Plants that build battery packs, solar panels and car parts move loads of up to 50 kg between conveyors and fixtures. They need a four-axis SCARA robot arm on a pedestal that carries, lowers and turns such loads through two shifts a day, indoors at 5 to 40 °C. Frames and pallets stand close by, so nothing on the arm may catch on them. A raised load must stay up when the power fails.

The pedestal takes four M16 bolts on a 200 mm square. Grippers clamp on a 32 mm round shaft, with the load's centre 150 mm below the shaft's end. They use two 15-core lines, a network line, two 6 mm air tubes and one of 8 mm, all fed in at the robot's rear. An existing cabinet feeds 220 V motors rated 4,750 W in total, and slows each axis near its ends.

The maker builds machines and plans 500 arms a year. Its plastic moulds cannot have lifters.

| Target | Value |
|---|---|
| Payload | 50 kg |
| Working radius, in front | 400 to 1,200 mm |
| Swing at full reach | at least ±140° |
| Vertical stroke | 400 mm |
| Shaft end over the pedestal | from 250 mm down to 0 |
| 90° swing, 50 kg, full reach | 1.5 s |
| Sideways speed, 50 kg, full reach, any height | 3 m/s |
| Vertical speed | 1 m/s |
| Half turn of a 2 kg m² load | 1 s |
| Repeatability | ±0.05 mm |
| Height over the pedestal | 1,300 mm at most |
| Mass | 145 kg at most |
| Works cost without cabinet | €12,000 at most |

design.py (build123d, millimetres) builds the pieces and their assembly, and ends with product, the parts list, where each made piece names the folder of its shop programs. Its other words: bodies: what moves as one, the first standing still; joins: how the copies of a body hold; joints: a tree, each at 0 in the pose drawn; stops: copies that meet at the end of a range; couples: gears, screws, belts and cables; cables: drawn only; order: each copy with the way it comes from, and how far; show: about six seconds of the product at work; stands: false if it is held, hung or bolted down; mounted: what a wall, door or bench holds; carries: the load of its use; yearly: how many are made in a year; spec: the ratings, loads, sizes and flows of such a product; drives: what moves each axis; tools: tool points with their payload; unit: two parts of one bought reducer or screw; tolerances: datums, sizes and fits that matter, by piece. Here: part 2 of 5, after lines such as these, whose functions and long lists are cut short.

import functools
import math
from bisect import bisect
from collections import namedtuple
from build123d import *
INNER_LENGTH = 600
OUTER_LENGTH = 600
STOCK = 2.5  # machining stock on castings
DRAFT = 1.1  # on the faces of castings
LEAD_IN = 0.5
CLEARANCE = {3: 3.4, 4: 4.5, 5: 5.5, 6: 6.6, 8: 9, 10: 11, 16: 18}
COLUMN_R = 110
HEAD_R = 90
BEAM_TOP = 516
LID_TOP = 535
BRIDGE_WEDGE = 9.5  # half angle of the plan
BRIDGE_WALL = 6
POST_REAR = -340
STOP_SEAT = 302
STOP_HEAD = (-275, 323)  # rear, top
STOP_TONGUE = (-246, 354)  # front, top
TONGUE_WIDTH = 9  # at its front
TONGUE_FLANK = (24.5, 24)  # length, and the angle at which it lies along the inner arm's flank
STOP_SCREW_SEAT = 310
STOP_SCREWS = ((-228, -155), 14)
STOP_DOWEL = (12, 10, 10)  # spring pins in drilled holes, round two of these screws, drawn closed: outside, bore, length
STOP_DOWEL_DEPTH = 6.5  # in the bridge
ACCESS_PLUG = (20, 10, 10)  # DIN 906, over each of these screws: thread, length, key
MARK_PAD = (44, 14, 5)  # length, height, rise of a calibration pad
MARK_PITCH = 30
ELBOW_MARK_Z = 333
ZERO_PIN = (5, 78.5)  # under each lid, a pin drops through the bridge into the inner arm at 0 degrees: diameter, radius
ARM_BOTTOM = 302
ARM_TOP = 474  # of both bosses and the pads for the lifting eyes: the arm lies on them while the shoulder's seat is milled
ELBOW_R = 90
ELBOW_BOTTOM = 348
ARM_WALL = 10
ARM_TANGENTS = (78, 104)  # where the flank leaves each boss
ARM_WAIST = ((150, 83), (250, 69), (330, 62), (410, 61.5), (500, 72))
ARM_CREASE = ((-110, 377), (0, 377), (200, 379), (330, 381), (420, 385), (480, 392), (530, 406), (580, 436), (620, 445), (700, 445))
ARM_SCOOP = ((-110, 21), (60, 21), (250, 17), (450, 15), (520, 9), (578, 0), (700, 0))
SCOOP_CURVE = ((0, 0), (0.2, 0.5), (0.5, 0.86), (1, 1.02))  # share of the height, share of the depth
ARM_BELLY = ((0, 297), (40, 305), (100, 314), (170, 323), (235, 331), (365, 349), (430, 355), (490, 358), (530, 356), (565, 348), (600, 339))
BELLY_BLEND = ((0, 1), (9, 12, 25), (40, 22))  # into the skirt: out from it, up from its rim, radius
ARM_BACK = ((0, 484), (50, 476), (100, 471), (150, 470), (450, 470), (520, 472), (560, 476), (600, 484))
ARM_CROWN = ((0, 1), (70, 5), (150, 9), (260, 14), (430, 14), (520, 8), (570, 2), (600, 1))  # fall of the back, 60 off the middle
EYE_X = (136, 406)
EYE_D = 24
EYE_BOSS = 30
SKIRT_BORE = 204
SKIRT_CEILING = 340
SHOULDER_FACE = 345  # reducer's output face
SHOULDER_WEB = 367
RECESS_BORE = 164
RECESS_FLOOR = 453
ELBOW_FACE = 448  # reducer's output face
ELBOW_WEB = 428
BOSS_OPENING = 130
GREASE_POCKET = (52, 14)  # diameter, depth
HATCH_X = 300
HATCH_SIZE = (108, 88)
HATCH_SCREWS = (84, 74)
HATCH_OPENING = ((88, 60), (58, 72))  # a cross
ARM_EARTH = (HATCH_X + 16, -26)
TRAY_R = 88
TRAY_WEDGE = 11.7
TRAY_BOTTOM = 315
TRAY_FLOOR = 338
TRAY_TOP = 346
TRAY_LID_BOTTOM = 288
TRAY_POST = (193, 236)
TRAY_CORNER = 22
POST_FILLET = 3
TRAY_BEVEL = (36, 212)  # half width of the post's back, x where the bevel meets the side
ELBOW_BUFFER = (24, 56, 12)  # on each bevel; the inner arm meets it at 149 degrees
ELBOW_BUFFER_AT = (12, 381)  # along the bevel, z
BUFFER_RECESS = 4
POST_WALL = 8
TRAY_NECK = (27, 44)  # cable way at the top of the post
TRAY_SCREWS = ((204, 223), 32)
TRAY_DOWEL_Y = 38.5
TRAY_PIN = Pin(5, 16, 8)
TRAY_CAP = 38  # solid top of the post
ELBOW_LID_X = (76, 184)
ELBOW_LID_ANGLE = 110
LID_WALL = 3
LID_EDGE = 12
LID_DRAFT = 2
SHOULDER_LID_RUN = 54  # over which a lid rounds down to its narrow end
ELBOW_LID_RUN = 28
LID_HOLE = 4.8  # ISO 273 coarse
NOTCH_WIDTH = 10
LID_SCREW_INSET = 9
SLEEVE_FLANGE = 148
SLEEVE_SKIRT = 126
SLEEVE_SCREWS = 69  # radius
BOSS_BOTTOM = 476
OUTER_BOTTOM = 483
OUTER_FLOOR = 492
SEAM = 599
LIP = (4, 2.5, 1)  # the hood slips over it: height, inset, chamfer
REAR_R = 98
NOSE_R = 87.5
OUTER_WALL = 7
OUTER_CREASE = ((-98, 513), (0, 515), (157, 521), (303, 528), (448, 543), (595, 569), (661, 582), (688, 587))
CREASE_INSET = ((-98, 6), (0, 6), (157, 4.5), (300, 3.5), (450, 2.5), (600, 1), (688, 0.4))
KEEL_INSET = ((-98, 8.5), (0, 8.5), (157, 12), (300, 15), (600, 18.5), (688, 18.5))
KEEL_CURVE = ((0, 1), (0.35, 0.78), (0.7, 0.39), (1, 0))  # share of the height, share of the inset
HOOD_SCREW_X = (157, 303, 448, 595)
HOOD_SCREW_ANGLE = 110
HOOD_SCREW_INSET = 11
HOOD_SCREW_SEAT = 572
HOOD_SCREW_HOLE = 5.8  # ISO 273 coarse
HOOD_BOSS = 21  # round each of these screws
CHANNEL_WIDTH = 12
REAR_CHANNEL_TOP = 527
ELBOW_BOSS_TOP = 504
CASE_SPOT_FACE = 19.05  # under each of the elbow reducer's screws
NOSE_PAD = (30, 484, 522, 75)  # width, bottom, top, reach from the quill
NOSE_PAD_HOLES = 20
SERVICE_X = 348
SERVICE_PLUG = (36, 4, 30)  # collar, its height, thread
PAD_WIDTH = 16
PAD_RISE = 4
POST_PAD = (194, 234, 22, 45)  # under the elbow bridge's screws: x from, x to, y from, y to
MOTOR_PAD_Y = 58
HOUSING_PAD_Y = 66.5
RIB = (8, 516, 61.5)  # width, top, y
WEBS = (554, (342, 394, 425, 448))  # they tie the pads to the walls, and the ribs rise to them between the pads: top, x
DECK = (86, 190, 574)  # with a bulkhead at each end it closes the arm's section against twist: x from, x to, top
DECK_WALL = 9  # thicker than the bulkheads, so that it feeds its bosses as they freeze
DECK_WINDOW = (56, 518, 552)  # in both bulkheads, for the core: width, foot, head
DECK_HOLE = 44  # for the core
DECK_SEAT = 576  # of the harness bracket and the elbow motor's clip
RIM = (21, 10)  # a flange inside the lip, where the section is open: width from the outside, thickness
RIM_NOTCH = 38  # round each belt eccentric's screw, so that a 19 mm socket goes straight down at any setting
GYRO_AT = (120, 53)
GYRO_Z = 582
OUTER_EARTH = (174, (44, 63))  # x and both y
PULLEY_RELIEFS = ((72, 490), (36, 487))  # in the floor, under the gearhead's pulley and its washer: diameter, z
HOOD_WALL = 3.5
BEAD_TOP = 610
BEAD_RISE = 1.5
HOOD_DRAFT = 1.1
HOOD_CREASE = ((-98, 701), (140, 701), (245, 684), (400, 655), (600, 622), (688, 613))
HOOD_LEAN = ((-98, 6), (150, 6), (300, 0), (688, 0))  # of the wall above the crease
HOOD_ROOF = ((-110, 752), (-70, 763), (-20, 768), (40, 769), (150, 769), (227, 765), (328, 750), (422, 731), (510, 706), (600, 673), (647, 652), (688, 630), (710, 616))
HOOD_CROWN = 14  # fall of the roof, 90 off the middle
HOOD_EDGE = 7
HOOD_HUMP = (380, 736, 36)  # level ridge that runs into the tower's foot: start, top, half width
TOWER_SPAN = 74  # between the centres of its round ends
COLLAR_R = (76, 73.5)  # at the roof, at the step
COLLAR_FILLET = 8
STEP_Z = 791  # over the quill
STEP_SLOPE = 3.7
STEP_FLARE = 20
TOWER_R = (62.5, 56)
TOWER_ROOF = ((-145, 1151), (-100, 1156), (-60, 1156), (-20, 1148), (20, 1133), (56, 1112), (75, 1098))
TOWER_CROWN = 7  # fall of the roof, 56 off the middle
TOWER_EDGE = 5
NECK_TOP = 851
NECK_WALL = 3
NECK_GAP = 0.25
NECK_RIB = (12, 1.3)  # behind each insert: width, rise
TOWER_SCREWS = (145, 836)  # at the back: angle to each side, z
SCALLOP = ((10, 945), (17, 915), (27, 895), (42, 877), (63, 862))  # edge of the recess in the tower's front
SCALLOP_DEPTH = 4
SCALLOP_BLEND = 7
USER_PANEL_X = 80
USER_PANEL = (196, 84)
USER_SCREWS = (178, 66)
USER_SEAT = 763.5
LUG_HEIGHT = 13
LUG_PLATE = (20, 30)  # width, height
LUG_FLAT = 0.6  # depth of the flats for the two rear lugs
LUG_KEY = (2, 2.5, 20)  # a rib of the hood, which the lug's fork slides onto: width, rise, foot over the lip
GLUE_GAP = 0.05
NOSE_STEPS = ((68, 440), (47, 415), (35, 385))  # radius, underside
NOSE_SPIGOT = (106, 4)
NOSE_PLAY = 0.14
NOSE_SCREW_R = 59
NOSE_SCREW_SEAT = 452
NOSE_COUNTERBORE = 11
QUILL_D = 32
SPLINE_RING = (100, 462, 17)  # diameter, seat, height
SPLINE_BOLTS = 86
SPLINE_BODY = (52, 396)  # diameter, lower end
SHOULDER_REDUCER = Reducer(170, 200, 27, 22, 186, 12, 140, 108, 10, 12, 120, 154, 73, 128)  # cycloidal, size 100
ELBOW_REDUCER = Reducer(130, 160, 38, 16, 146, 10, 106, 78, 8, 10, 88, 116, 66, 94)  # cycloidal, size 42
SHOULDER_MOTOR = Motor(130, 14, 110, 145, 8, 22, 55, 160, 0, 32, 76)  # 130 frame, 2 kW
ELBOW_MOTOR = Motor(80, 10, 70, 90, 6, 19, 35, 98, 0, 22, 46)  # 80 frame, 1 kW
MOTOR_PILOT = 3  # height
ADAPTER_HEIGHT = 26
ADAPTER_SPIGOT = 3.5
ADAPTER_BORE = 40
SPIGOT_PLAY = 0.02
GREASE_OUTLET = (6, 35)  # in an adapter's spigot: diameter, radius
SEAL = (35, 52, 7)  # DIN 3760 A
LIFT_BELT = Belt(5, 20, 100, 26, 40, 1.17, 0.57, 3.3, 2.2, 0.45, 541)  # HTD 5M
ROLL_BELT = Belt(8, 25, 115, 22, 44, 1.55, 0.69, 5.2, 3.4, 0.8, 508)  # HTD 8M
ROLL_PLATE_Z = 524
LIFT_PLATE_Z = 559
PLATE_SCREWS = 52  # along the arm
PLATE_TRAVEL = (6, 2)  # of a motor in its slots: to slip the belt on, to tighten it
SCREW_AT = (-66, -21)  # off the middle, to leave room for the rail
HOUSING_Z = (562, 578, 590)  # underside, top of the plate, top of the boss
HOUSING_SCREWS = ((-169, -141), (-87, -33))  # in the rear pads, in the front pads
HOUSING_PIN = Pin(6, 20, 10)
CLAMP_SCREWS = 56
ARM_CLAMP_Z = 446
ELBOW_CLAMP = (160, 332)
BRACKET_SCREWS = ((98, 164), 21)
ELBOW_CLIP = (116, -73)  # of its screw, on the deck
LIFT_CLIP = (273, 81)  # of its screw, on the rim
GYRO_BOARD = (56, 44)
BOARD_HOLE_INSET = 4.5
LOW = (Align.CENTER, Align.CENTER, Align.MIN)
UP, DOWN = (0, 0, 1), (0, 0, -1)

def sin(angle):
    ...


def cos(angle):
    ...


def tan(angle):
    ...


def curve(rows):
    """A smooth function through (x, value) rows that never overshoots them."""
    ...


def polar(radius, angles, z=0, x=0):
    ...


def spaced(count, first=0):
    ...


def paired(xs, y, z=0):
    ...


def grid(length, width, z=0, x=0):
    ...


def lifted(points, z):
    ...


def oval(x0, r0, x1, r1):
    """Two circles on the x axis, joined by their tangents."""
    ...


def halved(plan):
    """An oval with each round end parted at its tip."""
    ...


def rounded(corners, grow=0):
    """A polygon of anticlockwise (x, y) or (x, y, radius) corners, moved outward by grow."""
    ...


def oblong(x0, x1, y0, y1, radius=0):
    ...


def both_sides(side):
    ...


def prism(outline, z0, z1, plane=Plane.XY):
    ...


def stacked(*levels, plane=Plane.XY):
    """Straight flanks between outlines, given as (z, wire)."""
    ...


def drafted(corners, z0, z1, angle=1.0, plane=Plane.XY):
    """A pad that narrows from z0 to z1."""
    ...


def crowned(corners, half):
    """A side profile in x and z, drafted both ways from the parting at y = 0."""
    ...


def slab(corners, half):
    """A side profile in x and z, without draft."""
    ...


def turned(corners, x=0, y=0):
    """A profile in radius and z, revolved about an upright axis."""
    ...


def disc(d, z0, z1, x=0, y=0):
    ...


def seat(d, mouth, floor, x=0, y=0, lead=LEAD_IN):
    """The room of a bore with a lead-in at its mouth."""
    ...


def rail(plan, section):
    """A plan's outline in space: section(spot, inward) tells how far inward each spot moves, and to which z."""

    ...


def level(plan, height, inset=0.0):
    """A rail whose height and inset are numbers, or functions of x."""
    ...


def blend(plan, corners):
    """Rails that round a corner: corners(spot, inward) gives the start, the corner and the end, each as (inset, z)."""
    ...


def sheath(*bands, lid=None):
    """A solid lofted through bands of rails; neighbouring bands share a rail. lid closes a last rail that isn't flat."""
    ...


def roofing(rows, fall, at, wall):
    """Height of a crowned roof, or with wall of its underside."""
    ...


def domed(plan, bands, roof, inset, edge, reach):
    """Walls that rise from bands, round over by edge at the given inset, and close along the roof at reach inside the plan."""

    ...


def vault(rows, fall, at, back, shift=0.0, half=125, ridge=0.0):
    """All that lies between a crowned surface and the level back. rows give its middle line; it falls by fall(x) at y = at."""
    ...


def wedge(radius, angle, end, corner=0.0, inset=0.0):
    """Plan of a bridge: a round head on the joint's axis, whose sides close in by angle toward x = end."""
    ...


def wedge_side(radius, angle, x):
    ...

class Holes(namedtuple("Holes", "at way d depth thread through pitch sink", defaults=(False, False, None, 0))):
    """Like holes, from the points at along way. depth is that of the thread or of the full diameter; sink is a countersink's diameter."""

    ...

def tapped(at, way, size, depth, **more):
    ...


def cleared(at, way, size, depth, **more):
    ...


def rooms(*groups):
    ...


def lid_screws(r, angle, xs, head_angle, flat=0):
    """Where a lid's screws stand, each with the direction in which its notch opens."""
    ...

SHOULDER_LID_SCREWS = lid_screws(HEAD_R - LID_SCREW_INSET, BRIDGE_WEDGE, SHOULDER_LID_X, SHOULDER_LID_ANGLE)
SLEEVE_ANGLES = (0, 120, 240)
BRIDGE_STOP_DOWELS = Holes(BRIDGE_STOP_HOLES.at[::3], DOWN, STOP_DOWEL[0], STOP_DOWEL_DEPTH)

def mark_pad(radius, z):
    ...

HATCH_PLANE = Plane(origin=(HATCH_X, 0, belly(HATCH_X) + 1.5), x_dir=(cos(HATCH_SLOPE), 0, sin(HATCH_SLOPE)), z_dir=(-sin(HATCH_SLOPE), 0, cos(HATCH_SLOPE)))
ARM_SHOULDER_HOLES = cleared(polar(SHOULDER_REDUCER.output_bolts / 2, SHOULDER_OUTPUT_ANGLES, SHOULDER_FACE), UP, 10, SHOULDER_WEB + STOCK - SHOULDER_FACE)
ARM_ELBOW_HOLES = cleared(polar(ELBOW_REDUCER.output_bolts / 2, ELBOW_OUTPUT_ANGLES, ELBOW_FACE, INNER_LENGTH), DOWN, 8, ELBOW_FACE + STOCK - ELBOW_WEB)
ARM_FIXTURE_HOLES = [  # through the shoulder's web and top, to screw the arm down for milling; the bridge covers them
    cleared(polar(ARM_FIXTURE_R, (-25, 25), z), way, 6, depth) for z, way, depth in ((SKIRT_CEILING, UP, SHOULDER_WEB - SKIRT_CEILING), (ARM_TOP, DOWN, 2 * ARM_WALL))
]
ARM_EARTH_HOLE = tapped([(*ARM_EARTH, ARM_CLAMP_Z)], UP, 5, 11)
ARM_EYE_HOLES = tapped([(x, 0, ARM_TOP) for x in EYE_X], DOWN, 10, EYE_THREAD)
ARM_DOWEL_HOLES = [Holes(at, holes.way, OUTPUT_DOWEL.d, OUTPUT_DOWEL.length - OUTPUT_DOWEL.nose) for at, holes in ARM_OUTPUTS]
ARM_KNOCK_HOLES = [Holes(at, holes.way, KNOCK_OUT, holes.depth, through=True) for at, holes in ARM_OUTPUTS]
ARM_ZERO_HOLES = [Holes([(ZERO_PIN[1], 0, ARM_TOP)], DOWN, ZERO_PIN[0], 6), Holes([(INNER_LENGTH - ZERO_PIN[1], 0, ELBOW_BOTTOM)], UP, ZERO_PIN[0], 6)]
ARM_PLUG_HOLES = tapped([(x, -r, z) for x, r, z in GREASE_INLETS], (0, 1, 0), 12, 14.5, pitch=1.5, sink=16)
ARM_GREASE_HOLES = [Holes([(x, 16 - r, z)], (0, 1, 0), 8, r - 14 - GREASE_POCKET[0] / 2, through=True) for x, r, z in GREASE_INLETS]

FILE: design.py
ARM_HATCH_HOLES = tapped([tuple(HATCH_PLANE.from_local_coords(p)) for p in grid(*HATCH_SCREWS)], tuple(HATCH_PLANE.z_dir), 4, ARM_WALL, through=True)
ARM_CLAMP_HOLES = tapped([(HATCH_X, side * CLAMP_SCREWS / 2, ARM_CLAMP_Z) for side in (-1, 1)], UP, 4, 8)


def arm_plan():
    first, last = ARM_TANGENTS
    start, end = (COLUMN_R * cos(first), COLUMN_R * sin(first)), (INNER_LENGTH + ELBOW_R * cos(last), ELBOW_R * sin(last))
    flank = [start, *ARM_WAIST, end]
    ways = [(sin(first), -cos(first)), (sin(last), -cos(last))]
    return [
        Edge.make_spline([(x, -y) for x, y in flank], [(x, -y) for x, y in ways]),
        Edge.make_three_point_arc((end[0], -end[1]), (INNER_LENGTH + ELBOW_R, 0), end),
        Edge.make_spline(flank[::-1], [(-x, -y) for x, y in ways[::-1]]),
        Edge.make_three_point_arc(start, (-COLUMN_R, 0), (start[0], -start[1])),
    ]


def arm_walls(wall=0.0):
    """Upright below the crease, scooped above it."""
    plan, crease, depth, top = arm_plan(), curve(ARM_CREASE), curve(ARM_SCOOP), ARM_TOP + 12
    scoop = [level(plan, lambda x: crease(x) + up * (top - crease(x)) - wall * 0.3 * (up < 1), lambda x: wall + share * depth(x)) for up, share in SCOOP_CURVE]
    return sheath([level(plan, ARM_BOTTOM - 12, wall), scoop[0]], scoop)


@functools.cache
def inner_arm_skin():
    boss = COLUMN_R - ARM_SCOOP[0][1]
    flare = [(COLUMN_R - 0.8 + out, ARM_BOTTOM + up, *radius) for out, up, *radius in BELLY_BLEND]
    skirt = turned([(0, 200), (flare[0][0], 200), *flare, (flare[-1][0], 400), (0, 400)])
    under = vault(ARM_BELLY, -1.5, 70, 250, ridge=-tan(DRAFT)).cut(skirt, disc(2 * ELBOW_R - 1.6, ELBOW_BOTTOM - 9, 400, INNER_LENGTH))
    over = vault(ARM_BACK, curve(ARM_CROWN), 60, 520, ridge=tan(DRAFT)).cut(disc(2 * boss - 2, 400, 600), disc(2 * ELBOW_R - 2, 400, 600, INNER_LENGTH))
    low, high, end = ARM_BOTTOM - STOCK - 1, ARM_TOP + STOCK + 1, INNER_LENGTH + 2 * ELBOW_R
    with BuildPart() as skin:
        add(arm_walls())
        add(crowned([(-end, low), (HATCH_X, low), (HATCH_X + 50, ELBOW_BOTTOM - 40), (INNER_LENGTH - 150, ELBOW_BOTTOM - STOCK - 1), (end, ELBOW_BOTTOM - STOCK - 1), (end, high), (-end, high)], 120), mode=Mode.INTERSECT)
        add([under, over], mode=Mode.SUBTRACT)
        add([disc(EYE_D, ARM_TOP - 10, ARM_TOP + STOCK + 1, x) & crowned(oblong(0, end, 400, ARM_TOP + STOCK), 20) for x in EYE_X])
    return skin.part


def hatch_seat():
    length, width = HATCH_SIZE
    pad = crowned(oblong(-length / 2 - 1.5, length / 2 + 1.5, -25, 10), width / 2 + 1) - slab(oblong(-length, length, 0, 20), width)
    return HATCH_PLANE * pad


@functools.cache
def inner_arm_room():
    wall, opening, (pocket, deep) = ARM_WALL, BOSS_OPENING - 2 * STOCK, GREASE_POCKET
    floor = [(-130, 330), *ARM_BELLY[3:8], (560, ELBOW_BOTTOM + 2), (710, ELBOW_BOTTOM)]
    ceiling = [(-130, ARM_TOP), (40, ARM_TOP), *ARM_BACK[2:6], (710, ARM_TOP)]
    with BuildPart() as room:
        add(arm_walls(wall))
        add([vault(floor, -1.5, 70, 250, wall), vault(ceiling, curve(ARM_CROWN), 60, 520, -wall)], mode=Mode.SUBTRACT)
        add(turned([(0, 250), (COLUMN_R + 2, 250), (COLUMN_R + 2, SHOULDER_WEB - 2, 8), (BOSS_OPENING / 2, SHOULDER_WEB - 2), (BOSS_OPENING / 2 - 2, SHOULDER_WEB + 2), (44, SHOULDER_WEB + 2), (42, SHOULDER_WEB - 2), (0, SHOULDER_WEB - 2)]), mode=Mode.SUBTRACT)
        add(turned([(0, ELBOW_WEB + 1), (27, ELBOW_WEB + 1), (29, ELBOW_WEB - 2), (48, ELBOW_WEB - 2), (50, ELBOW_WEB + 2), (ELBOW_R + 2, ELBOW_WEB + 2, 8), (ELBOW_R + 2, 520), (0, 520)], INNER_LENGTH), mode=Mode.SUBTRACT)
        add([disc(EYE_D, ARM_TOP - EYE_BOSS, 520, x) for x in EYE_X], mode=Mode.SUBTRACT)
        add(prism(oblong(HATCH_X - 10, HATCH_X + 10, -70, 70), ARM_CLAMP_Z, 520), mode=Mode.SUBTRACT)
        add(prism(oblong(HATCH_X, ARM_EARTH[0] + 8, ARM_EARTH[1] - 8, ARM_EARTH[1] + 8, 6), ARM_CLAMP_Z, 520), mode=Mode.SUBTRACT)
        add([disc(opening, ARM_TOP - 25, ARM_TOP + 6), disc(opening, ELBOW_BOTTOM - 6, ELBOW_BOTTOM + 25, INNER_LENGTH)])
        add([hatch_seat(), *(prism(oblong(-length / 2, length / 2, -width / 2, width / 2, 5), -2, 16, HATCH_PLANE) for length, width in HATCH_OPENING)])
    skirt, recess = SKIRT_BORE / 2 - STOCK, RECESS_BORE / 2 - STOCK
    under = turned([(0, ARM_BOTTOM - 6), (skirt, ARM_BOTTOM - 6), (skirt, SKIRT_CEILING - 2), (pocket / 2, SKIRT_CEILING - 2), (pocket / 2, SHOULDER_FACE + deep, 3), (0, SHOULDER_FACE + deep)])
    over = turned([(0, ELBOW_FACE - deep + 1), (pocket / 2, ELBOW_FACE - deep + 1, 3), (pocket / 2, RECESS_FLOOR + 2), (recess, RECESS_FLOOR + 2), (recess, ARM_TOP + 6), (0, ARM_TOP + 6)], INNER_LENGTH)
    return [room.part, under, over]


def make_inner_arm():
    with BuildPart() as arm:
        add(inner_arm_skin())
        add(inner_arm_room(), mode=Mode.SUBTRACT)
        add([disc(260, 280, ARM_BOTTOM), disc(200, ARM_TOP, 500), *(disc(EYE_D + 4, ARM_TOP, 500, x) for x in EYE_X)], mode=Mode.SUBTRACT)
        add([disc(200, 330, ELBOW_BOTTOM, INNER_LENGTH), disc(200, ARM_TOP, 500, INNER_LENGTH)], mode=Mode.SUBTRACT)
        add([seat(SKIRT_BORE, ARM_BOTTOM, SKIRT_CEILING), seat(RECESS_BORE, ARM_TOP, RECESS_FLOOR, INNER_LENGTH)], mode=Mode.SUBTRACT)
        add([seat(SHOULDER_REDUCER.output, SKIRT_CEILING, SHOULDER_FACE), seat(ELBOW_REDUCER.output, RECESS_FLOOR, ELBOW_FACE, INNER_LENGTH)], mode=Mode.SUBTRACT)
        add([seat(BOSS_OPENING, ARM_TOP, SHOULDER_WEB), seat(BOSS_OPENING, ELBOW_BOTTOM, ELBOW_WEB, INNER_LENGTH)], mode=Mode.SUBTRACT)
        add(rooms(ARM_SHOULDER_HOLES, ARM_ELBOW_HOLES, ARM_EARTH_HOLE, ARM_EYE_HOLES, ARM_HATCH_HOLES, ARM_CLAMP_HOLES), mode=Mode.SUBTRACT)
        add(rooms(ARM_PLUG_HOLES, *ARM_DOWEL_HOLES, *ARM_ZERO_HOLES, *ARM_FIXTURE_HOLES), mode=Mode.SUBTRACT)
        add(rooms(*ARM_GREASE_HOLES, *ARM_KNOCK_HOLES), mode=Mode.SUBTRACT)
    return arm.part


# Elbow bridge

ELBOW_LID_SCREWS = lid_screws(TRAY_R - LID_SCREW_INSET, TRAY_WEDGE, ELBOW_LID_X, ELBOW_LID_ANGLE)
TRAY_AXIS = sum(TRAY_POST) / 2
TRAY_LID_HOLES = tapped(lifted([p for p, _ in ELBOW_LID_SCREWS], TRAY_BOTTOM), UP, 4, 10)
TRAY_SLEEVE_HOLES = tapped(polar(SLEEVE_SCREWS, SLEEVE_ANGLES, TRAY_FLOOR - 1), UP, 4, TRAY_TOP + 1 - TRAY_FLOOR, through=True)
TRAY_FIXTURE_HOLES = cleared(polar(SLEEVE_SCREWS, (-45, 45, 180), TRAY_FLOOR - 1), UP, 6, TRAY_TOP + 1 - TRAY_FLOOR)  # to screw it down for milling; the sleeve covers them
TRAY_CLAMP_HOLES = tapped(paired([ELBOW_CLAMP[0]], CLAMP_SCREWS / 2, ELBOW_CLAMP[1]), UP, 4, 8)
TRAY_POST_HOLES = tapped(paired(*TRAY_SCREWS, OUTER_BOTTOM), DOWN, 10, 27.5)
TRAY_DOWEL_HOLES = Holes(paired([sum(TRAY_SCREWS[0]) / 2], TRAY_DOWEL_Y, OUTER_BOTTOM), DOWN, TRAY_PIN.d, TRAY_PIN.length - TRAY_PIN.nose)
TRAY_ZERO_HOLE = Holes([(-ZERO_PIN[1], 0, TRAY_FLOOR - 3)], UP, ZERO_PIN[0], TRAY_TOP + 4 - TRAY_FLOOR, through=True)
TRAY_MARK_HOLES = tapped([(x, -TRAY_R - MARK_PAD[2], ELBOW_MARK_Z) for x in (-MARK_PITCH / 2, MARK_PITCH / 2)], (0, 1, 0), 5, 6)
BEVEL_WAY = Vector(TRAY_BEVEL[1] - TRAY_POST[0], wedge_side(TRAY_R, TRAY_WEDGE, TRAY_BEVEL[1]) - TRAY_BEVEL[0]).normalized()
BUFFER_WAYS = [(-BEVEL_WAY.Y, side * BEVEL_WAY.X, 0) for side in (-1, 1)]
BUFFER_AT = Vector(TRAY_POST[0], TRAY_BEVEL[0], ELBOW_BUFFER_AT[1]) + BEVEL_WAY * ELBOW_BUFFER_AT[0] - Vector(BUFFER_WAYS[1]) * BUFFER_RECESS
BUFFER_SEATS = [Plane(origin=(BUFFER_AT.X, side * BUFFER_AT.Y, BUFFER_AT.Z), x_dir=(BEVEL_WAY.X, side * BEVEL_WAY.Y, 0), z_dir=way) for side, way in zip((-1, 1), BUFFER_WAYS)]

def buffer_recesses(wall=0.0):
    """Where the bevels are set back for the buffers, or with wall the metal behind these places."""
    width, height, _ = ELBOW_BUFFER
    return [drafted(oblong(-width, width, -height / 2 - 1 - wall / 2, height / 2 + 1 + wall / 2), -wall, BUFFER_RECESS + 1, -30, plane) for plane in BUFFER_SEATS]


def tray_post(inset=0.0):
    """Plan of the post's back, bevelled so that it clears the inner arm."""
    (rear, front), (half, x) = TRAY_POST, TRAY_BEVEL
    side = wedge_side(TRAY_R, TRAY_WEDGE, x)
    wide = side + (side - half)
    return rounded([(rear - 0.8, 0), (rear, -half, 8), (2 * x - rear, -wide), (front + 20, -wide), (front + 20, wide), (2 * x - rear, wide), (rear, half, 8)], -inset)


def tray_plan(inset=0.0):
    return wedge(TRAY_R, TRAY_WEDGE, TRAY_POST[1], TRAY_CORNER, inset)


@functools.cache
def elbow_bridge_skin():
    low, top, front = TRAY_BOTTOM - STOCK - 1, OUTER_BOTTOM + STOCK, TRAY_POST[1]
    with BuildPart() as skin:
        add(crowned(oblong(-100, front + 30, low, TRAY_TOP), 100))
        add(prism(tray_post(), TRAY_FLOOR, top + 1))
        fillet(skin.edges(Select.NEW), POST_FILLET)
        add(buffer_recesses(), mode=Mode.SUBTRACT)
        add(prism(wedge(TRAY_R, TRAY_WEDGE, front + 0.1, TRAY_CORNER), low - 1, top + 1), mode=Mode.INTERSECT)
        add(crowned(oblong(-110, front, low - 5, top), 100), mode=Mode.INTERSECT)
        add(mark_pad(TRAY_R, ELBOW_MARK_Z))
    return skin.part


@functools.cache
def elbow_bridge_room():
    wall, (length, width) = BRIDGE_WALL, TRAY_NECK
    with BuildPart() as room:
        add(slab(oblong(-100, 300, TRAY_BOTTOM - 6, TRAY_FLOOR + 1), 100))
        add((prism(tray_post(POST_WALL), TRAY_FLOOR, OUTER_BOTTOM - TRAY_CAP) & prism(tray_plan(POST_WALL), TRAY_BOTTOM, OUTER_BOTTOM)) - buffer_recesses(POST_WALL))
        add(slab([(TRAY_POST[0] - 6, TRAY_FLOOR), (TRAY_AXIS, TRAY_FLOOR), (TRAY_AXIS, TRAY_FLOOR + 20), (TRAY_POST[0] + wall, TRAY_FLOOR + 8)], width / 2 + 2))
        add(prism(tray_plan(wall), TRAY_LID_BOTTOM, OUTER_BOTTOM), mode=Mode.INTERSECT)
        add(disc(2 * TRAY_R - 10, TRAY_FLOOR - 3, TRAY_TOP), mode=Mode.SUBTRACT)
        add([disc(14, TRAY_LID_BOTTOM, TRAY_TOP, *point) for point, _ in ELBOW_LID_SCREWS], mode=Mode.SUBTRACT)
        add(prism(oblong(ELBOW_CLAMP[0] - 9, ELBOW_CLAMP[0] + 9, -36, 36, 4), ELBOW_CLAMP[1] - 2, TRAY_TOP), mode=Mode.SUBTRACT)
        add(disc(SLEEVE_SKIRT - 2 * STOCK, TRAY_BOTTOM, TRAY_TOP + 1))
        add(prism(oblong(TRAY_AXIS - length / 2 + 0.2, TRAY_AXIS + length / 2 - 0.2, -width / 2, width / 2, 5), OUTER_BOTTOM - TRAY_CAP - 8, OUTER_BOTTOM + STOCK + 1))
    return room.part


def make_elbow_bridge():
    with BuildPart() as bridge:
        add(elbow_bridge_skin())
        add(elbow_bridge_room(), mode=Mode.SUBTRACT)
        add(slab(oblong(-120, 300, TRAY_BOTTOM, OUTER_BOTTOM), 120), mode=Mode.INTERSECT)
        add(disc(SLEEVE_FLANGE + 1, TRAY_BOTTOM, TRAY_FLOOR - 1), mode=Mode.SUBTRACT)
        add(seat(SLEEVE_SKIRT + 0.6, TRAY_FLOOR - 1, TRAY_TOP + 1), mode=Mode.SUBTRACT)
        add(prism(oblong(ELBOW_CLAMP[0] - 10, ELBOW_CLAMP[0] + 10, -37, 37), TRAY_BOTTOM, ELBOW_CLAMP[1]), mode=Mode.SUBTRACT)
        add(rooms(TRAY_LID_HOLES, TRAY_SLEEVE_HOLES, TRAY_CLAMP_HOLES, TRAY_POST_HOLES, TRAY_DOWEL_HOLES, TRAY_MARK_HOLES, TRAY_ZERO_HOLE, TRAY_FIXTURE_HOLES), mode=Mode.SUBTRACT)
    return bridge.part


# Lids: each stands on its rim at z = 0

LID_KINDS = {
    "shoulder": (HEAD_R, BRIDGE_WEDGE, POST_REAR, 14, LID_TOP - BEAM_TOP, SHOULDER_LID_RUN, SHOULDER_LID_SCREWS),
    "elbow": (TRAY_R, TRAY_WEDGE, TRAY_POST[1], TRAY_CORNER + 1, TRAY_BOTTOM - TRAY_LID_BOTTOM, ELBOW_LID_RUN, ELBOW_LID_SCREWS),
}


@functools.cache
def lid_body(kind, wall=0.0):
    """A lid's outside, or with wall the room in it."""
    radius, angle, end, corner, height, run, screws = LID_KINDS[kind]
    half = NOTCH_WIDTH / 2 + wall * 0.9
    notch = drafted([(-half, -half, half - 0.05), (30, -half), (30, half), (-half, half, half - 0.05)], LID_WALL if not wall else -2, height + 2, -1.5)

    def section(z):
        side = (LID_EDGE - wall) * (1 - math.sqrt(max(1 - (max(z - height + LID_EDGE, 0) / (LID_EDGE - wall)) ** 2, 0)))
        tip = (run - wall) * (1 - math.sqrt(max(1 - (z / (height - wall)) ** 2, 0)))
        return Pos(0, 0, z) * wedge(radius, angle, end - math.copysign(tip - side, end), corner, wall + side + z * tan(LID_DRAFT))

    flank = [section((height - LID_EDGE) * k / 3) for k in range(4)]
    with BuildPart() as body:
        add(sheath(flank, [flank[-1], *(section(height - LID_EDGE + (LID_EDGE - wall) * sin(15 * k)) for k in range(1, 7))]))
        add([Location(point, (0, 0, way)) * notch for point, way in [((*p, 0), w) for p, w in screws]], mode=Mode.SUBTRACT)
    return body.part


def lid_holes(kind):
    return [Pos(*point) * Solid.make_cone(LID_HOLE / 2 + 0.1, LID_HOLE / 2, LID_WALL) for point, _ in LID_KINDS[kind][-1]]


def make_lid(kind):
    with BuildPart() as lid:
        add(lid_body(kind))
        add(lid_body(kind, LID_WALL), mode=Mode.SUBTRACT)
        add(lid_holes(kind), mode=Mode.SUBTRACT)
    return lid.part


def make_shoulder_lid():
    return make_lid("shoulder")


def make_elbow_lid():
    return make_lid("elbow")


# Outer arm

def belt_centres(belt):
    r1, r2, centres = pitch_radius(belt, belt.small), pitch_radius(belt, belt.large), belt.pitch * belt.teeth / 3
    for _ in range(20):
        lean = math.asin((r2 - r1) / centres)
        centres = (belt.pitch * belt.teeth - r1 * (math.pi - 2 * lean) - r2 * (math.pi + 2 * lean)) / (2 * math.cos(lean))
    return centres


def pitch_radius(belt, teeth):
    return belt.pitch * teeth / (2 * math.pi)


ROLL_MOTOR_X = OUTER_LENGTH - belt_centres(ROLL_BELT)
LIFT_SKEW = math.degrees(math.asin(SCREW_AT[1] / belt_centres(LIFT_BELT)))
LIFT_MOTOR_X = OUTER_LENGTH + SCREW_AT[0] - belt_centres(LIFT_BELT) * cos(LIFT_SKEW)
OUTER_WEDGE = math.degrees(math.asin((REAR_R - NOSE_R) / OUTER_LENGTH))
HOOD_SCREWS = lid_screws(REAR_R - HOOD_SCREW_INSET, OUTER_WEDGE, HOOD_SCREW_X, HOOD_SCREW_ANGLE, LUG_FLAT)
LIP_TOP = SEAM + LIP[0]
ELBOW_CASE_ANGLES = spaced(ELBOW_REDUCER.bolt_count, 18)
NOSE_SCREW_AT = polar(NOSE_SCREW_R, spaced(6, 30))
HOUSING_ROWS = tuple(zip(HOUSING_SCREWS, (MOTOR_PAD_Y, HOUSING_PAD_Y)))
HOUSING_SCREW_AT = [point for xs, y in HOUSING_ROWS for point in paired(xs, y)]
HOUSING_PIN_AT = (sum(HOUSING_SCREWS[0]) / 2, -MOTOR_PAD_Y)
OUTER_PADS = [  # x from, x to, y, top
    (ROLL_MOTOR_X - 38, ROLL_MOTOR_X + 38, MOTOR_PAD_Y, ROLL_PLATE_Z),
    (LIFT_MOTOR_X - 38, LIFT_MOTOR_X + 38, MOTOR_PAD_Y, LIFT_PLATE_Z),
    *((OUTER_LENGTH + x0 - 10, OUTER_LENGTH + x1 + 10, y, HOUSING_Z[0]) for (x0, x1), y in HOUSING_ROWS),
]
POST_PAD_TOP = OUTER_FLOOR + PAD_RISE


def board_holes(size, z=0, at=(0, 0)):
    return [(x + at[0], y + at[1], z) for x, y, _ in grid(size[0] - 2 * BOARD_HOLE_INSET, size[1] - 2 * BOARD_HOLE_INSET)]


def on_outer_arm(points, z):
    """Places that are given from the quill."""
    return [(OUTER_LENGTH + p[0], p[1], z) for p in points]


OUTER_CASE_HOLES = cleared(polar(ELBOW_REDUCER.bolts / 2, ELBOW_CASE_ANGLES, BOSS_BOTTOM), UP, 8, ELBOW_BOSS_TOP + STOCK - BOSS_BOTTOM)
OUTER_FIXTURE_HOLES = [  # to screw it down for milling; the reducer's flange and the nose housing cover them
    cleared(polar(ELBOW_REDUCER.bolts / 2, (-144, 144), BOSS_BOTTOM), UP, 6, ELBOW_BOSS_TOP + STOCK - BOSS_BOTTOM),
    cleared(polar(NOSE_SCREW_R, (-120, 120), BOSS_BOTTOM, OUTER_LENGTH), UP, 6, OUTER_FLOOR - BOSS_BOTTOM),
]
OUTER_POST_HOLES = cleared(TRAY_POST_HOLES.at, UP, TRAY_POST_HOLES.d, POST_PAD_TOP - OUTER_BOTTOM)
OUTER_POST_DOWELS = Holes(TRAY_DOWEL_HOLES.at, UP, TRAY_PIN.d, POST_PAD_TOP - OUTER_BOTTOM, through=True)
OUTER_NOSE_HOLES = tapped(on_outer_arm(NOSE_SCREW_AT, OUTER_BOTTOM), UP, 6, OUTER_FLOOR - OUTER_BOTTOM, through=True)
OUTER_SERVICE_HOLE = tapped([(SERVICE_X, 0, OUTER_BOTTOM)], UP, SERVICE_PLUG[2], OUTER_FLOOR - OUTER_BOTTOM, through=True, pitch=1.5)
ELBOW_OUTLET_Z = ELBOW_FACE + ELBOW_REDUCER.length + ADAPTER_HEIGHT / 2
OUTER_ACCESS_HOLE = tapped([(0, REAR_R - 4, ELBOW_OUTLET_Z)], (0, -1, 0), ACCESS_PLUG[0], OUTER_WALL + 4, through=True, pitch=1.5)  # a key and a drain hose reach the grease outlet through it
OUTER_HOOD_HOLES = Holes(lifted([p for p, _ in HOOD_SCREWS], LIP_TOP), DOWN, HOOD_SCREW_HOLE, LIP_TOP - HOOD_SCREW_SEAT, through=True)
OUTER_ROLL_HOLES = tapped(grid(PLATE_SCREWS, 2 * MOTOR_PAD_Y, ROLL_PLATE_Z, ROLL_MOTOR_X), DOWN, 6, 14)
OUTER_LIFT_HOLES = tapped(grid(PLATE_SCREWS, 2 * MOTOR_PAD_Y, LIFT_PLATE_Z, LIFT_MOTOR_X), DOWN, 6, 14)
OUTER_ECCENTRIC_HOLES = tapped([(LIFT_MOTOR_X, -MOTOR_PAD_Y, LIFT_PLATE_Z), (ROLL_MOTOR_X, -MOTOR_PAD_Y, ROLL_PLATE_Z)], DOWN, 6, 14)
OUTER_HOUSING_HOLES = tapped(on_outer_arm(HOUSING_SCREW_AT, HOUSING_Z[0]), DOWN, 8, 21.5)
OUTER_HOUSING_DOWEL = Holes(on_outer_arm([HOUSING_PIN_AT], HOUSING_Z[0]), DOWN, HOUSING_PIN.d, HOUSING_PIN.length - HOUSING_PIN.nose)
OUTER_GYRO_HOLES = tapped(board_holes(GYRO_BOARD, GYRO_Z, GYRO_AT), DOWN, 3, 7)
OUTER_EARTH_HOLES = tapped([(OUTER_EARTH[0], y, GYRO_Z) for y in OUTER_EARTH[1]], DOWN, 5, 10)
OUTER_BRACKET_HOLES = tapped(paired(*BRACKET_SCREWS, DECK_SEAT), DOWN, 4, DECK_SEAT - DECK[2] + DECK_WALL, through=True)
OUTER_CLIP_HOLES = [tapped([(*ELBOW_CLIP, DECK_SEAT)], DOWN, 5, OUTER_BRACKET_HOLES.depth, through=True), tapped([(*LIFT_CLIP, LIP_TOP)], DOWN, 5, RIM[1], through=True)]
DECK_BOSSES = [  # place on its top, diameter
    *((point, 9) for point in OUTER_GYRO_HOLES.at),
    *((point, 13) for point in (*OUTER_EARTH_HOLES.at, *OUTER_BRACKET_HOLES.at, *OUTER_CLIP_HOLES[0].at)),
]
PULLEY_RELIEF_X = ROLL_MOTOR_X + (PLATE_TRAVEL[0] - PLATE_TRAVEL[1]) / 2
OUTER_MARK_HOLES = tapped([(OUTER_LENGTH + NOSE_PAD[3], y, NOSE_PAD[1] + 7 + z) for y in (-NOSE_PAD_HOLES / 2, NOSE_PAD_HOLES / 2) for z in (0, NOSE_PAD_HOLES)], (-1, 0, 0), 4, 5)


def outer_plan(inset=0.0):
    return oval(0, REAR_R - inset, OUTER_LENGTH, NOSE_R - inset)


def outer_walls(wall, bottom, top):
    """A hollow keel up to the crease, and nearly upright above it."""
    plan, crease, upper, lower = outer_plan(), curve(OUTER_CREASE), curve(CREASE_INSET), curve(KEEL_INSET)
    keel = [level(plan, lambda x: bottom + up * (crease(x) - bottom), lambda x: wall + upper(x) + share * (lower(x) - upper(x))) for up, share in KEEL_CURVE]
    return sheath(keel, [keel[-1], level(plan, top, wall)])


def channel_top(x):
    return curve(OUTER_CREASE)(x) if x > 0 else REAR_CHANNEL_TOP


@functools.cache
def outer_arm_skin():
    half, (width, low, high, reach) = CHANNEL_WIDTH / 2, NOSE_PAD
    channel = [(-half, -half, half - 0.05), (30, -half), (30, half), (-half, half, half - 0.05)]
    with BuildPart() as skin:
        add(outer_walls(0, OUTER_BOTTOM - STOCK, LIP_TOP + STOCK))
        with Locations((0, 0, BOSS_BOTTOM - STOCK)):
            Cone(ELBOW_R - 1.5, ELBOW_R - 1.2, 12, align=LOW)
        add([Location((*p, 0), (0, 0, way)) * drafted(channel, channel_top(p[0]), BOSS_BOTTOM - 5, -DRAFT) for p, way in HOOD_SCREWS], mode=Mode.SUBTRACT)
        add(drafted(oblong(OUTER_LENGTH + 60, OUTER_LENGTH + reach + 0.3, -width / 2, width / 2, 3), high + 6, low, DRAFT))
    return skin.part


def deck():
    """The deck and its bulkheads, with the openings that hold the core in the box between them."""
    (rear, front, top), (width, foot, head), wall = DECK, DECK_WINDOW, OUTER_WALL
    with BuildPart() as box:
        add(slab([(rear, OUTER_BOTTOM), (front, OUTER_BOTTOM), (front, top, 4), (rear, top, 4)], REAR_R))
        add(slab([(rear + wall, OUTER_BOTTOM), (front - wall, OUTER_BOTTOM), (front - wall, top - DECK_WALL, 3), (rear + wall, top - DECK_WALL, 3)], REAR_R), mode=Mode.SUBTRACT)
        add([prism(oblong(-width / 2, width / 2, foot, head, 12), rear, front, Plane.YZ), disc(DECK_HOLE, head + 1, top, (rear + front) / 2)], mode=Mode.SUBTRACT)
        add([disc(d, top - 1, z + 2, x, y) for (x, y, z), d in DECK_BOSSES])
    return box.part


def rim():
    """It runs on both sides from the deck to the screw housing, between two of the hood's bosses."""
    (width, thickness), top = RIM, LIP_TOP + 10
    notches = [disc(RIM_NOTCH, SEAM - thickness, top, x, y) for x, y, _ in OUTER_ECCENTRIC_HOLES.at]
    return prism(oblong(HOOD_SCREW_X[0], HOOD_SCREW_X[2], -REAR_R, REAR_R), LIP_TOP - thickness, top) - prism(outer_plan(width), SEAM - thickness, top) - notches


@functools.cache
def outer_arm_room():
    (width, height, rib), (length, wide), (x0, x1, y0, y1) = RIB, TRAY_NECK, POST_PAD
    bosses = [disc(HOOD_BOSS, OUTER_BOTTOM, LIP_TOP + 10, *point) for point, _ in HOOD_SCREWS]
    bosses += [prism(oblong(x0, x1, *sorted((side * y0, side * y1)), 5), OUTER_BOTTOM, POST_PAD_TOP + 2) for side in (-1, 1)]
    for side in (-1, 1):
        bosses.append(prism(oblong(56, OUTER_LENGTH - 90, side * rib - width / 2, side * rib + width / 2), OUTER_BOTTOM, height))
        bosses.append(prism(oblong(LIFT_MOTOR_X, OUTER_LENGTH - 90, side * rib - width / 2, side * rib + width / 2), OUTER_BOTTOM, WEBS[0]))
        for x0, x1 in (*((x - OUTER_WALL / 2, x + OUTER_WALL / 2) for x in WEBS[1]), (OUTER_PADS[-1][0] + 6, OUTER_PADS[-1][1] - 6)):
            bosses.append(prism(oblong(x0, x1, *sorted((side * rib, side * REAR_R))), OUTER_BOTTOM, WEBS[0]))
        for x0, x1, y, top in OUTER_PADS:
            bosses.append(prism(oblong(x0, x1, side * y - PAD_WIDTH / 2, side * y + PAD_WIDTH / 2, 5), OUTER_BOTTOM, top + 2))
    with BuildPart() as room:
        add(outer_walls(OUTER_WALL, OUTER_FLOOR, LIP_TOP + STOCK + 1))
        add(disc(2 * ELBOW_R + 8, OUTER_BOTTOM, ELBOW_BOSS_TOP - 2), mode=Mode.SUBTRACT)
        add(disc(ELBOW_REDUCER.flange, OUTER_BOTTOM, ELBOW_BOSS_TOP + 2), mode=Mode.SUBTRACT)
        add(bosses, mode=Mode.SUBTRACT)
        add([deck(), rim()], mode=Mode.SUBTRACT)
        add(disc(ELBOW_REDUCER.case - 2 * STOCK, BOSS_BOTTOM - 4, ELBOW_BOSS_TOP + 5))
        add(disc(NOSE_SPIGOT[0] - 2 * STOCK, OUTER_BOTTOM - 4, OUTER_FLOOR + 5, OUTER_LENGTH))
        add(prism(oblong(TRAY_AXIS - length / 2, TRAY_AXIS + length / 2, -wide / 2, wide / 2, 5), OUTER_BOTTOM - 4, OUTER_FLOOR + 2))
    return room.part


def make_outer_arm():
    far, (_, inset, lead) = OUTER_LENGTH + 2 * NOSE_R, LIP
    lip = stacked(*((z, Wire(outer_plan(inset + more))) for z, more in ((SEAM, 0), (LIP_TOP - lead, 0), (LIP_TOP, lead))))
    with BuildPart() as arm:
        add(outer_arm_skin())
        add(outer_arm_room(), mode=Mode.SUBTRACT)
        add(slab(oblong(-far, far, BOSS_BOTTOM, SEAM), 120) + lip, mode=Mode.INTERSECT)
        add(slab(oblong(-far, far, 470, OUTER_BOTTOM), 120) - disc(2 * ELBOW_R - 4, 460, 490), mode=Mode.SUBTRACT)
        add([seat(ELBOW_REDUCER.case, BOSS_BOTTOM, ELBOW_BOSS_TOP + 5), seat(NOSE_SPIGOT[0], OUTER_BOTTOM, OUTER_FLOOR + 2, OUTER_LENGTH)], mode=Mode.SUBTRACT)
        add([disc(CASE_SPOT_FACE, ELBOW_BOSS_TOP, ELBOW_BOSS_TOP + 5, x, y) for x, y, _ in OUTER_CASE_HOLES.at], mode=Mode.SUBTRACT)
        add([prism(oblong(x0 - 1, x1 + 1, side * y - 9.5, side * y + 9.5), top, top + 5) for x0, x1, y, top in OUTER_PADS for side in (-1, 1)], mode=Mode.SUBTRACT)
        add(prism(oblong(POST_PAD[0] - 1, POST_PAD[1] + 1, -POST_PAD[3] - 1, POST_PAD[3] + 1), POST_PAD_TOP, POST_PAD_TOP + 5), mode=Mode.SUBTRACT)
        add([disc(d + 1, z, z + 5, x, y) for (x, y, z), d in DECK_BOSSES], mode=Mode.SUBTRACT)
        add([disc(*relief, OUTER_FLOOR + 1, PULLEY_RELIEF_X) for relief in PULLEY_RELIEFS], mode=Mode.SUBTRACT)
        add([disc(10, OUTER_BOTTOM, HOOD_SCREW_SEAT, *point) for point, _ in HOOD_SCREWS], mode=Mode.SUBTRACT)
        add(rooms(OUTER_CASE_HOLES, OUTER_POST_HOLES, OUTER_POST_DOWELS, OUTER_NOSE_HOLES, OUTER_SERVICE_HOLE, OUTER_ACCESS_HOLE, OUTER_MARK_HOLES), mode=Mode.SUBTRACT)
        add(rooms(OUTER_HOOD_HOLES, OUTER_ROLL_HOLES, OUTER_LIFT_HOLES, OUTER_ECCENTRIC_HOLES, OUTER_HOUSING_HOLES, OUTER_HOUSING_DOWEL, *OUTER_FIXTURE_HOLES), mode=Mode.SUBTRACT)
        add(rooms(OUTER_GYRO_HOLES, OUTER_EARTH_HOLES, OUTER_BRACKET_HOLES, *OUTER_CLIP_HOLES), mode=Mode.SUBTRACT)
    return arm.part


# Hood and tower cover

def step_height(x):
    """The slanted step between hood and tower, x from the quill."""
    return STEP_Z - x * tan(STEP_SLOPE)


def step_plane(x=0):
    return Plane(origin=(x, 0, STEP_Z), x_dir=(cos(STEP_SLOPE), 0, -sin(STEP_SLOPE)), z_dir=(sin(STEP_SLOPE), 0, cos(STEP_SLOPE)))


def tower_plan(radius, x=0):
    return oval(x - TOWER_SPAN, radius, x, radius)


def hood_lean(z):
    return (z - BEAD_TOP) * tan(HOOD_DRAFT)


def hood_shell(wall):
    plan, lean, crease = halved(outer_plan()), curve(HOOD_LEAN), curve(HOOD_CREASE)
    roof = roofing(HOOD_ROOF, HOOD_CROWN, 90, wall)
    eaves = lambda x: wall + hood_lean(curve(HOOD_ROOF)(x) - HOOD_EDGE) + lean(x)
    foot = SEAM - 1 if wall else SEAM + 1
    walls = [level(plan, foot, wall + hood_lean(foot)), level(plan, crease, lambda x: wall + hood_lean(crease(x)))]
    return domed(plan, [walls], roof, eaves, HOOD_EDGE - 0.7 * wall, NOSE_R - 8)


def hood_collar(wall):
    """The foot of the tower, flared into the roof."""
    plan, roof = tower_plan(COLLAR_R[0], OUTER_LENGTH), roofing(HOOD_ROOF, HOOD_CROWN, 90, wall)

    def flare(spot, inward):
        out = wall - COLLAR_FILLET
        return (out, roof(spot + inward * out) - 4), (wall - 0.8, roof(spot + inward * wall) + 1), (wall, roof(spot + inward * wall) + 2 * COLLAR_FILLET)

    foot = blend(plan, flare)
    taper = wall + COLLAR_R[0] - COLLAR_R[1]
    top = rail(plan, lambda spot, inward: (taper, step_height((spot + inward * taper).X - OUTER_LENGTH) - wall))
    return sheath([level(plan, BEAD_TOP + 2, wall - COLLAR_FILLET), foot[0]], foot, [foot[-1], top])


def hood_hump(wall=0.0):
    start, top, half = HOOD_HUMP
    return drafted(oblong(start, OUTER_LENGTH - TOWER_SPAN - 20, wall - half, half - wall, 6), top - wall, top - 34, -30)


def bead(wall=0.0):
    outline = lambda z: Wire(oval(0, REAR_R + BEAD_RISE - wall - z, OUTER_LENGTH, NOSE_R + BEAD_RISE - wall - z))
    top = BEAD_TOP - 0.6 * wall
    return stacked((SEAM - bool(wall), outline(0)), (top - 1.5, outline(0.2)), (top + 1.5, outline(BEAD_RISE + 1.2)))


def panel_outline(grow=0.0):
    length, width = USER_PANEL
    return oblong(USER_PANEL_X - length / 2 - grow, USER_PANEL_X + length / 2 + grow, -width / 2 - grow, width / 2 + grow, 8 + grow)


def tower_radius(z):
    return TOWER_R[0] + (TOWER_R[1] - TOWER_R[0]) * (z - STEP_Z - STEP_FLARE) / (TOWER_ROOF[0][1] - STEP_Z - STEP_FLARE)


def neck_radius(z):
    return tower_radius(z) - HOOD_WALL - NECK_GAP


def neck(wall=0.0):
    """The spigot that the tower cover slips over."""
    return stacked(*((z, Wire(tower_plan(neck_radius(z) - wall, OUTER_LENGTH))) for z in (STEP_Z - 12 - wall, NECK_TOP)))


def neck_rib(angle):
    width, rise = NECK_RIB
    levels = [(z, rounded(oblong(neck_radius(z) - NECK_WALL - rise, neck_radius(z), -half, half))) for z, half in ((STEP_Z - 20, width / 2 - 0.8), (NECK_TOP + 1, width / 2))]
    return Location((OUTER_LENGTH - TOWER_SPAN, 0, 0), (0, 0, angle)) * stacked(*levels)


def tower_holes(quill, radius, d, depth):
    """Holes for the tower cover's screws, square to its leaning wall."""
    angle, z = TOWER_SCREWS
    lean, inset = tower_radius(z) - tower_radius(z + 1), tower_radius(z) - radius
    ways = [Vector(-cos(a), -sin(a), -lean).normalized() for a in (-angle, angle)]
    return [Holes([tuple(Vector(point) + way * inset)], tuple(way), d, depth, through=True) for point, way in zip(polar(tower_radius(z), (-angle, angle), z, quill - TOWER_SPAN), ways)]


def lug_back(z):
    """From a hood screw to the hood's wall, z over the outer arm's lip."""
    return HOOD_SCREW_INSET - HOOD_WALL - hood_lean(LIP_TOP + z)


def lug_key(height, gap=0.0):
    """Its foot sets the lug's height, and its flanks the lug's place along the wall."""
    width, rise, foot = LUG_KEY
    return drafted(oblong(lug_back(foot) - rise - gap, lug_back(foot) + 4, -width / 2 - gap, width / 2 + gap), foot, height, -0.5)


HOOD_LUGS = [Location((*point, LIP_TOP), (0, 0, way)) for point, way in HOOD_SCREWS]
NECK_HOLES = tower_holes(OUTER_LENGTH, neck_radius(TOWER_SCREWS[1]), 5, NECK_WALL + NECK_RIB[1] + 0.5)
TOWER_HOLES = tower_holes(0, tower_radius(TOWER_SCREWS[1]), CLEARANCE[4], HOOD_WALL + 0.5)
USER_SCREW_AT = grid(*USER_SCREWS, USER_SEAT, USER_PANEL_X)


@functools.cache
def hood_body():
    with BuildPart() as body:
        add([hood_shell(0), hood_collar(0), hood_hump(), bead()])
        add([neck(), drafted(panel_outline(2.5), USER_SEAT - 10, USER_SEAT, 8)])
        add(drafted(panel_outline(1), USER_SEAT, USER_SEAT + 10, -20), mode=Mode.SUBTRACT)
    return body.part

@functools.cache
def hood_room():
    wall, (length, width), under = HOOD_WALL, USER_PANEL, USER_SEAT - HOOD_WALL
    flat = stacked(*((z, rounded(oblong(lug_back(z), 20, -20, 20))) for z in (BEAD_TOP - 1 - LIP_TOP, 125)))
    window = drafted(oblong(USER_PANEL_X - length / 2 + 16, USER_PANEL_X + length / 2 - 16, 8 - width / 2, width / 2 - 8, 5), under - 1, USER_SEAT)
    with BuildPart() as room:
        add([hood_shell(wall), hood_collar(wall), hood_hump(wall)])
        add([place * flat for place in HOOD_LUGS[-2:]], mode=Mode.SUBTRACT)
        add([place * lug_key(USER_SEAT - LIP_TOP) for place in HOOD_LUGS], mode=Mode.SUBTRACT)
        add(drafted(panel_outline(3), under, USER_SEAT + 10, -20), mode=Mode.SUBTRACT)
        add([turned([(0, under - 6), (4.4, under - 6), (4.6, under + 1), (0, under + 1)], x, y) for x, y, _ in USER_SCREW_AT], mode=Mode.SUBTRACT)
        add([bead(wall), window, *(disc(5, under - 7, USER_SEAT, x, y) for x, y, _ in USER_SCREW_AT)])
        add(neck(NECK_WALL) - [neck_rib(side * TOWER_SCREWS[0]) for side in (-1, 1)])
    return room.part


def make_hood():
    with BuildPart() as hood:
        add(hood_body())
        add(hood_room(), mode=Mode.SUBTRACT)
        add(rooms(*NECK_HOLES), mode=Mode.SUBTRACT)
    return hood.part


def lug_body():
    width, height = LUG_PLATE
    levels = [(z, rounded(oblong(lug_back(z) - thick, lug_back(z) - GLUE_GAP, -half, half))) for z, thick, half in ((0, 2.9, width / 2), (height, 2, width / 2 - 0.5))]
    return stacked(*levels) + Solid.make_cone(5.8, 5.5, LUG_HEIGHT) - lug_key(height + 1, GLUE_GAP)


def lug_pin():
    """The seat of an M5 insert, and room for the screw's end."""
    return Solid.make_cone(3, 2.88, LUG_HEIGHT)


def make_hood_lug():  # a boss low on the hood's tall wall would undercut the core, so it is moulded apart
    with BuildPart() as lug:
        add(lug_body())
        add(lug_pin(), mode=Mode.SUBTRACT)
    return lug.part


@functools.cache
def tower_body(wall=0.0):
    """The tower cover's outside, or with wall the room in it. Its front is set back above a curved edge."""
    radius, (first, second) = TOWER_R[0], (SCALLOP[0][0], SCALLOP[0][0] + SCALLOP_BLEND)
    side, front, back, rear = tower_plan(radius)
    cuts = [math.asin(x / radius) / math.pi for x in (0, first, second, radius)]
    cuts += [1 - t for t in cuts[-2::-1]]
    plan = [side, *(front.trim(a, b) for a, b in zip(cuts, cuts[1:])), back, rear.trim(0, 0.5), rear.trim(0.5, 1)]
    edge, inset = curve(SCALLOP), lambda z: wall + radius - tower_radius(z)
    depth = curve(((first - 1, 0), (first, 0), (second, SCALLOP_DEPTH), (second + 1, SCALLOP_DEPTH)))
    ledge, skirt = lambda x: edge(x) + 2 * SCALLOP_BLEND, radius - COLLAR_R[1] + 1.2 * wall

    def flare(spot, inward):
        z = step_height((spot + inward * skirt).X)
        return (skirt, z + 2.2 - 0.5 * wall), (wall - 1.2, z + 7 - 0.7 * wall), (inset(z + STEP_FLARE + 4), z + STEP_FLARE + 4)

    foot = blend(plan, flare)
    rim = rail(plan, lambda spot, inward: (skirt - 0.05, step_height((spot + inward * (skirt - 0.05)).X) - bool(wall)))
    lower, upper = level(plan, edge, lambda x: inset(edge(x))), level(plan, ledge, lambda x: inset(ledge(x)) + depth(x))
    eaves = lambda x: inset(curve(TOWER_ROOF)(x) - TOWER_EDGE) + depth(x)
    bands = [[rim, foot[0]], foot, [foot[-1], lower], [lower, upper]]
    return domed(plan, bands, roofing(TOWER_ROOF, TOWER_CROWN, 56, wall), eaves, TOWER_EDGE - 0.7 * wall, radius - 8)


def make_tower_cover():
    with BuildPart() as cover:
        add(tower_body())
        add(tower_body(HOOD_WALL), mode=Mode.SUBTRACT)
        add(rooms(*TOWER_HOLES), mode=Mode.SUBTRACT)
    return cover.part


# Nose housing

NOSE_HOLES = cleared(lifted(NOSE_SCREW_AT, OUTER_BOTTOM), DOWN, 6, OUTER_BOTTOM - NOSE_SCREW_SEAT)
NOSE_SPLINE_HOLES = tapped(polar(SPLINE_BOLTS / 2, spaced(6), SPLINE_RING[1]), DOWN, 6, 15)
NOSE_TOP = OUTER_BOTTOM + NOSE_SPIGOT[1]


@functools.cache
def nose_skin():
    (rim, first), (middle, second), (tip, third) = NOSE_STEPS
    top = OUTER_BOTTOM + STOCK
    with BuildPart() as skin:
        add(turned([(0, first), (rim - 0.4, first), (rim + 0.5, top), (0, top)]))
        add(turned([(0, third), (tip, third, 1), (tip + 0.6, second, 1.5), (middle - 0.5, second, 2), (middle, first + 1), (NOSE_SPIGOT[0] / 2 + STOCK, top - 1), (NOSE_SPIGOT[0] / 2 + 2, NOSE_TOP + STOCK), (0, NOSE_TOP + STOCK)]))
    return skin.part


def nose_room():
    ledge, (body, end), bottom = SPLINE_RING[1], SPLINE_BODY, NOSE_STEPS[2][1]
    lip, neck = QUILL_D / 2, body / 2 - 2
    return turned([(0, bottom), (lip, bottom), (lip, end - 4), (body / 2 + 2, end - 4, 2), (body / 2 + 2, ledge - 28), (neck, ledge - 22), (neck, NOSE_TOP + STOCK), (0, NOSE_TOP + STOCK)])


def make_nose_housing():
    ring, ledge, _ = SPLINE_RING
    spigot = (NOSE_SPIGOT[0] - NOSE_PLAY) / 2
    with BuildPart() as nose:
        add(nose_skin())
        add(nose_room(), mode=Mode.SUBTRACT)
        add(turned([(0, NOSE_TOP), (spigot - LEAD_IN, NOSE_TOP), (spigot, NOSE_TOP - LEAD_IN), (spigot, OUTER_BOTTOM), (200, OUTER_BOTTOM), (200, 500), (0, 500)]), mode=Mode.SUBTRACT)
        add([seat(ring, NOSE_TOP, ledge), disc(SPLINE_BODY[0] + 1, ledge - 28, ledge), disc(QUILL_D + 4, 380, SPLINE_BODY[1])], mode=Mode.SUBTRACT)
        add([disc(NOSE_COUNTERBORE, NOSE_STEPS[0][1], NOSE_SCREW_SEAT, x, y) for x, y, _ in NOSE_SCREW_AT], mode=Mode.SUBTRACT)
        add(rooms(NOSE_HOLES, NOSE_SPLINE_HOLES), mode=Mode.SUBTRACT)
    return nose.part


# Motor adapters: z = 0 is the face that lies on the reducer

ADAPTER_ANGLES = [a + side * 15 for a in spaced(4) for side in (-1, 1)]
CORNERS = spaced(4, 45)
SEAL_FLOOR = ADAPTER_SPIGOT - SEAL[2] - 0.5


def adapter_holes(reducer, motor):
    return (
        cleared(polar(reducer.adapter_bolts / 2, ADAPTER_ANGLES, -ADAPTER_HEIGHT), UP, 6, ADAPTER_HEIGHT),
        tapped(polar(motor.bolts / 2, CORNERS, -ADAPTER_HEIGHT), UP, motor.screw, 2 * motor.screw + 2),
    )


def outlet_holes(reducer):
    """The grease outlet, on the joint's far side behind an access plug: the plug's thread, the way inward, and the way up into the reducer."""
    (d, at), rim, z = GREASE_OUTLET, (reducer.case - 1) / 2, -ADAPTER_HEIGHT / 2
    return (
        tapped([(0, -rim, z)], (0, 1, 0), 12, 14.5, pitch=1.5, sink=14),
        Holes([(0, 16 - rim, z)], (0, 1, 0), d, rim - 15 - at),
        Holes([(0, -at, ADAPTER_SPIGOT)], DOWN, d - 1, ADAPTER_SPIGOT - z),
    )


def adapter_profile(reducer, motor):
    """Outside and inside, each from the motor's face to the spigot's end."""
    rim, spigot, pilot, seal, low, c = (reducer.case - 1) / 2, (reducer.pilot - SPIGOT_PLAY) / 2, motor.pilot / 2, SEAL[1] / 2, -ADAPTER_HEIGHT, LEAD_IN
    floor = low + MOTOR_PILOT + 1
    outside = [(rim - c, low), (rim, low + c), (rim, -c), (rim - c, 0), (spigot, 0), (spigot, ADAPTER_SPIGOT - c), (spigot - c, ADAPTER_SPIGOT)]
    inside = [(pilot + c, low), (pilot, low + c), (pilot, floor), (ADAPTER_BORE / 2, floor), (ADAPTER_BORE / 2, SEAL_FLOOR), (seal, SEAL_FLOOR), (seal, ADAPTER_SPIGOT - c), (seal + c, ADAPTER_SPIGOT)]
    return outside, inside


def make_adapter(reducer, motor):
    outside, inside = adapter_profile(reducer, motor)
    with BuildPart() as adapter:
        with BuildSketch(Plane.XZ):
            Polygon(*outside, *inside[::-1], align=None)
        revolve(axis=Axis.Z)
        for holes in (*adapter_holes(reducer, motor), *outlet_holes(reducer)):
            add(holes.rooms(), mode=Mode.SUBTRACT)
    return adapter.part


def make_shoulder_adapter():
    return make_adapter(SHOULDER_REDUCER, SHOULDER_MOTOR)


def make_elbow_adapter():
    return make_adapter(ELBOW_REDUCER, ELBOW_MOTOR)


# Stop post and buffers

STOP_HOLES = cleared(paired(*STOP_SCREWS, STOP_SEAT), UP, 8, STOP_SCREW_SEAT - STOP_SEAT)
STOP_DOWEL_HOLES = Holes(BRIDGE_STOP_DOWELS.at, UP, STOP_DOWEL[0], STOP_DOWEL[2] - STOP_DOWEL_DEPTH + 1)
STOP_CORNER = 6
STOP_COUNTERBORE = 14.5
FLANK_WAY = Vector(-cos(TONGUE_FLANK[1]), sin(TONGUE_FLANK[1]))
FLANK_START = Vector(STOP_TONGUE[0], TONGUE_WIDTH / 2)


def tongue_outline():
    """A wedge that points at the shoulder, with its back corners cut off."""
    wide, rear = FLANK_START + FLANK_WAY * TONGUE_FLANK[0], STOP_HEAD[0] + 0.5
    return both_sides([(FLANK_START.X, FLANK_START.Y, 2), (wide.X, wide.Y, 2), (rear, wide.Y - (wide.X - rear), 2)])
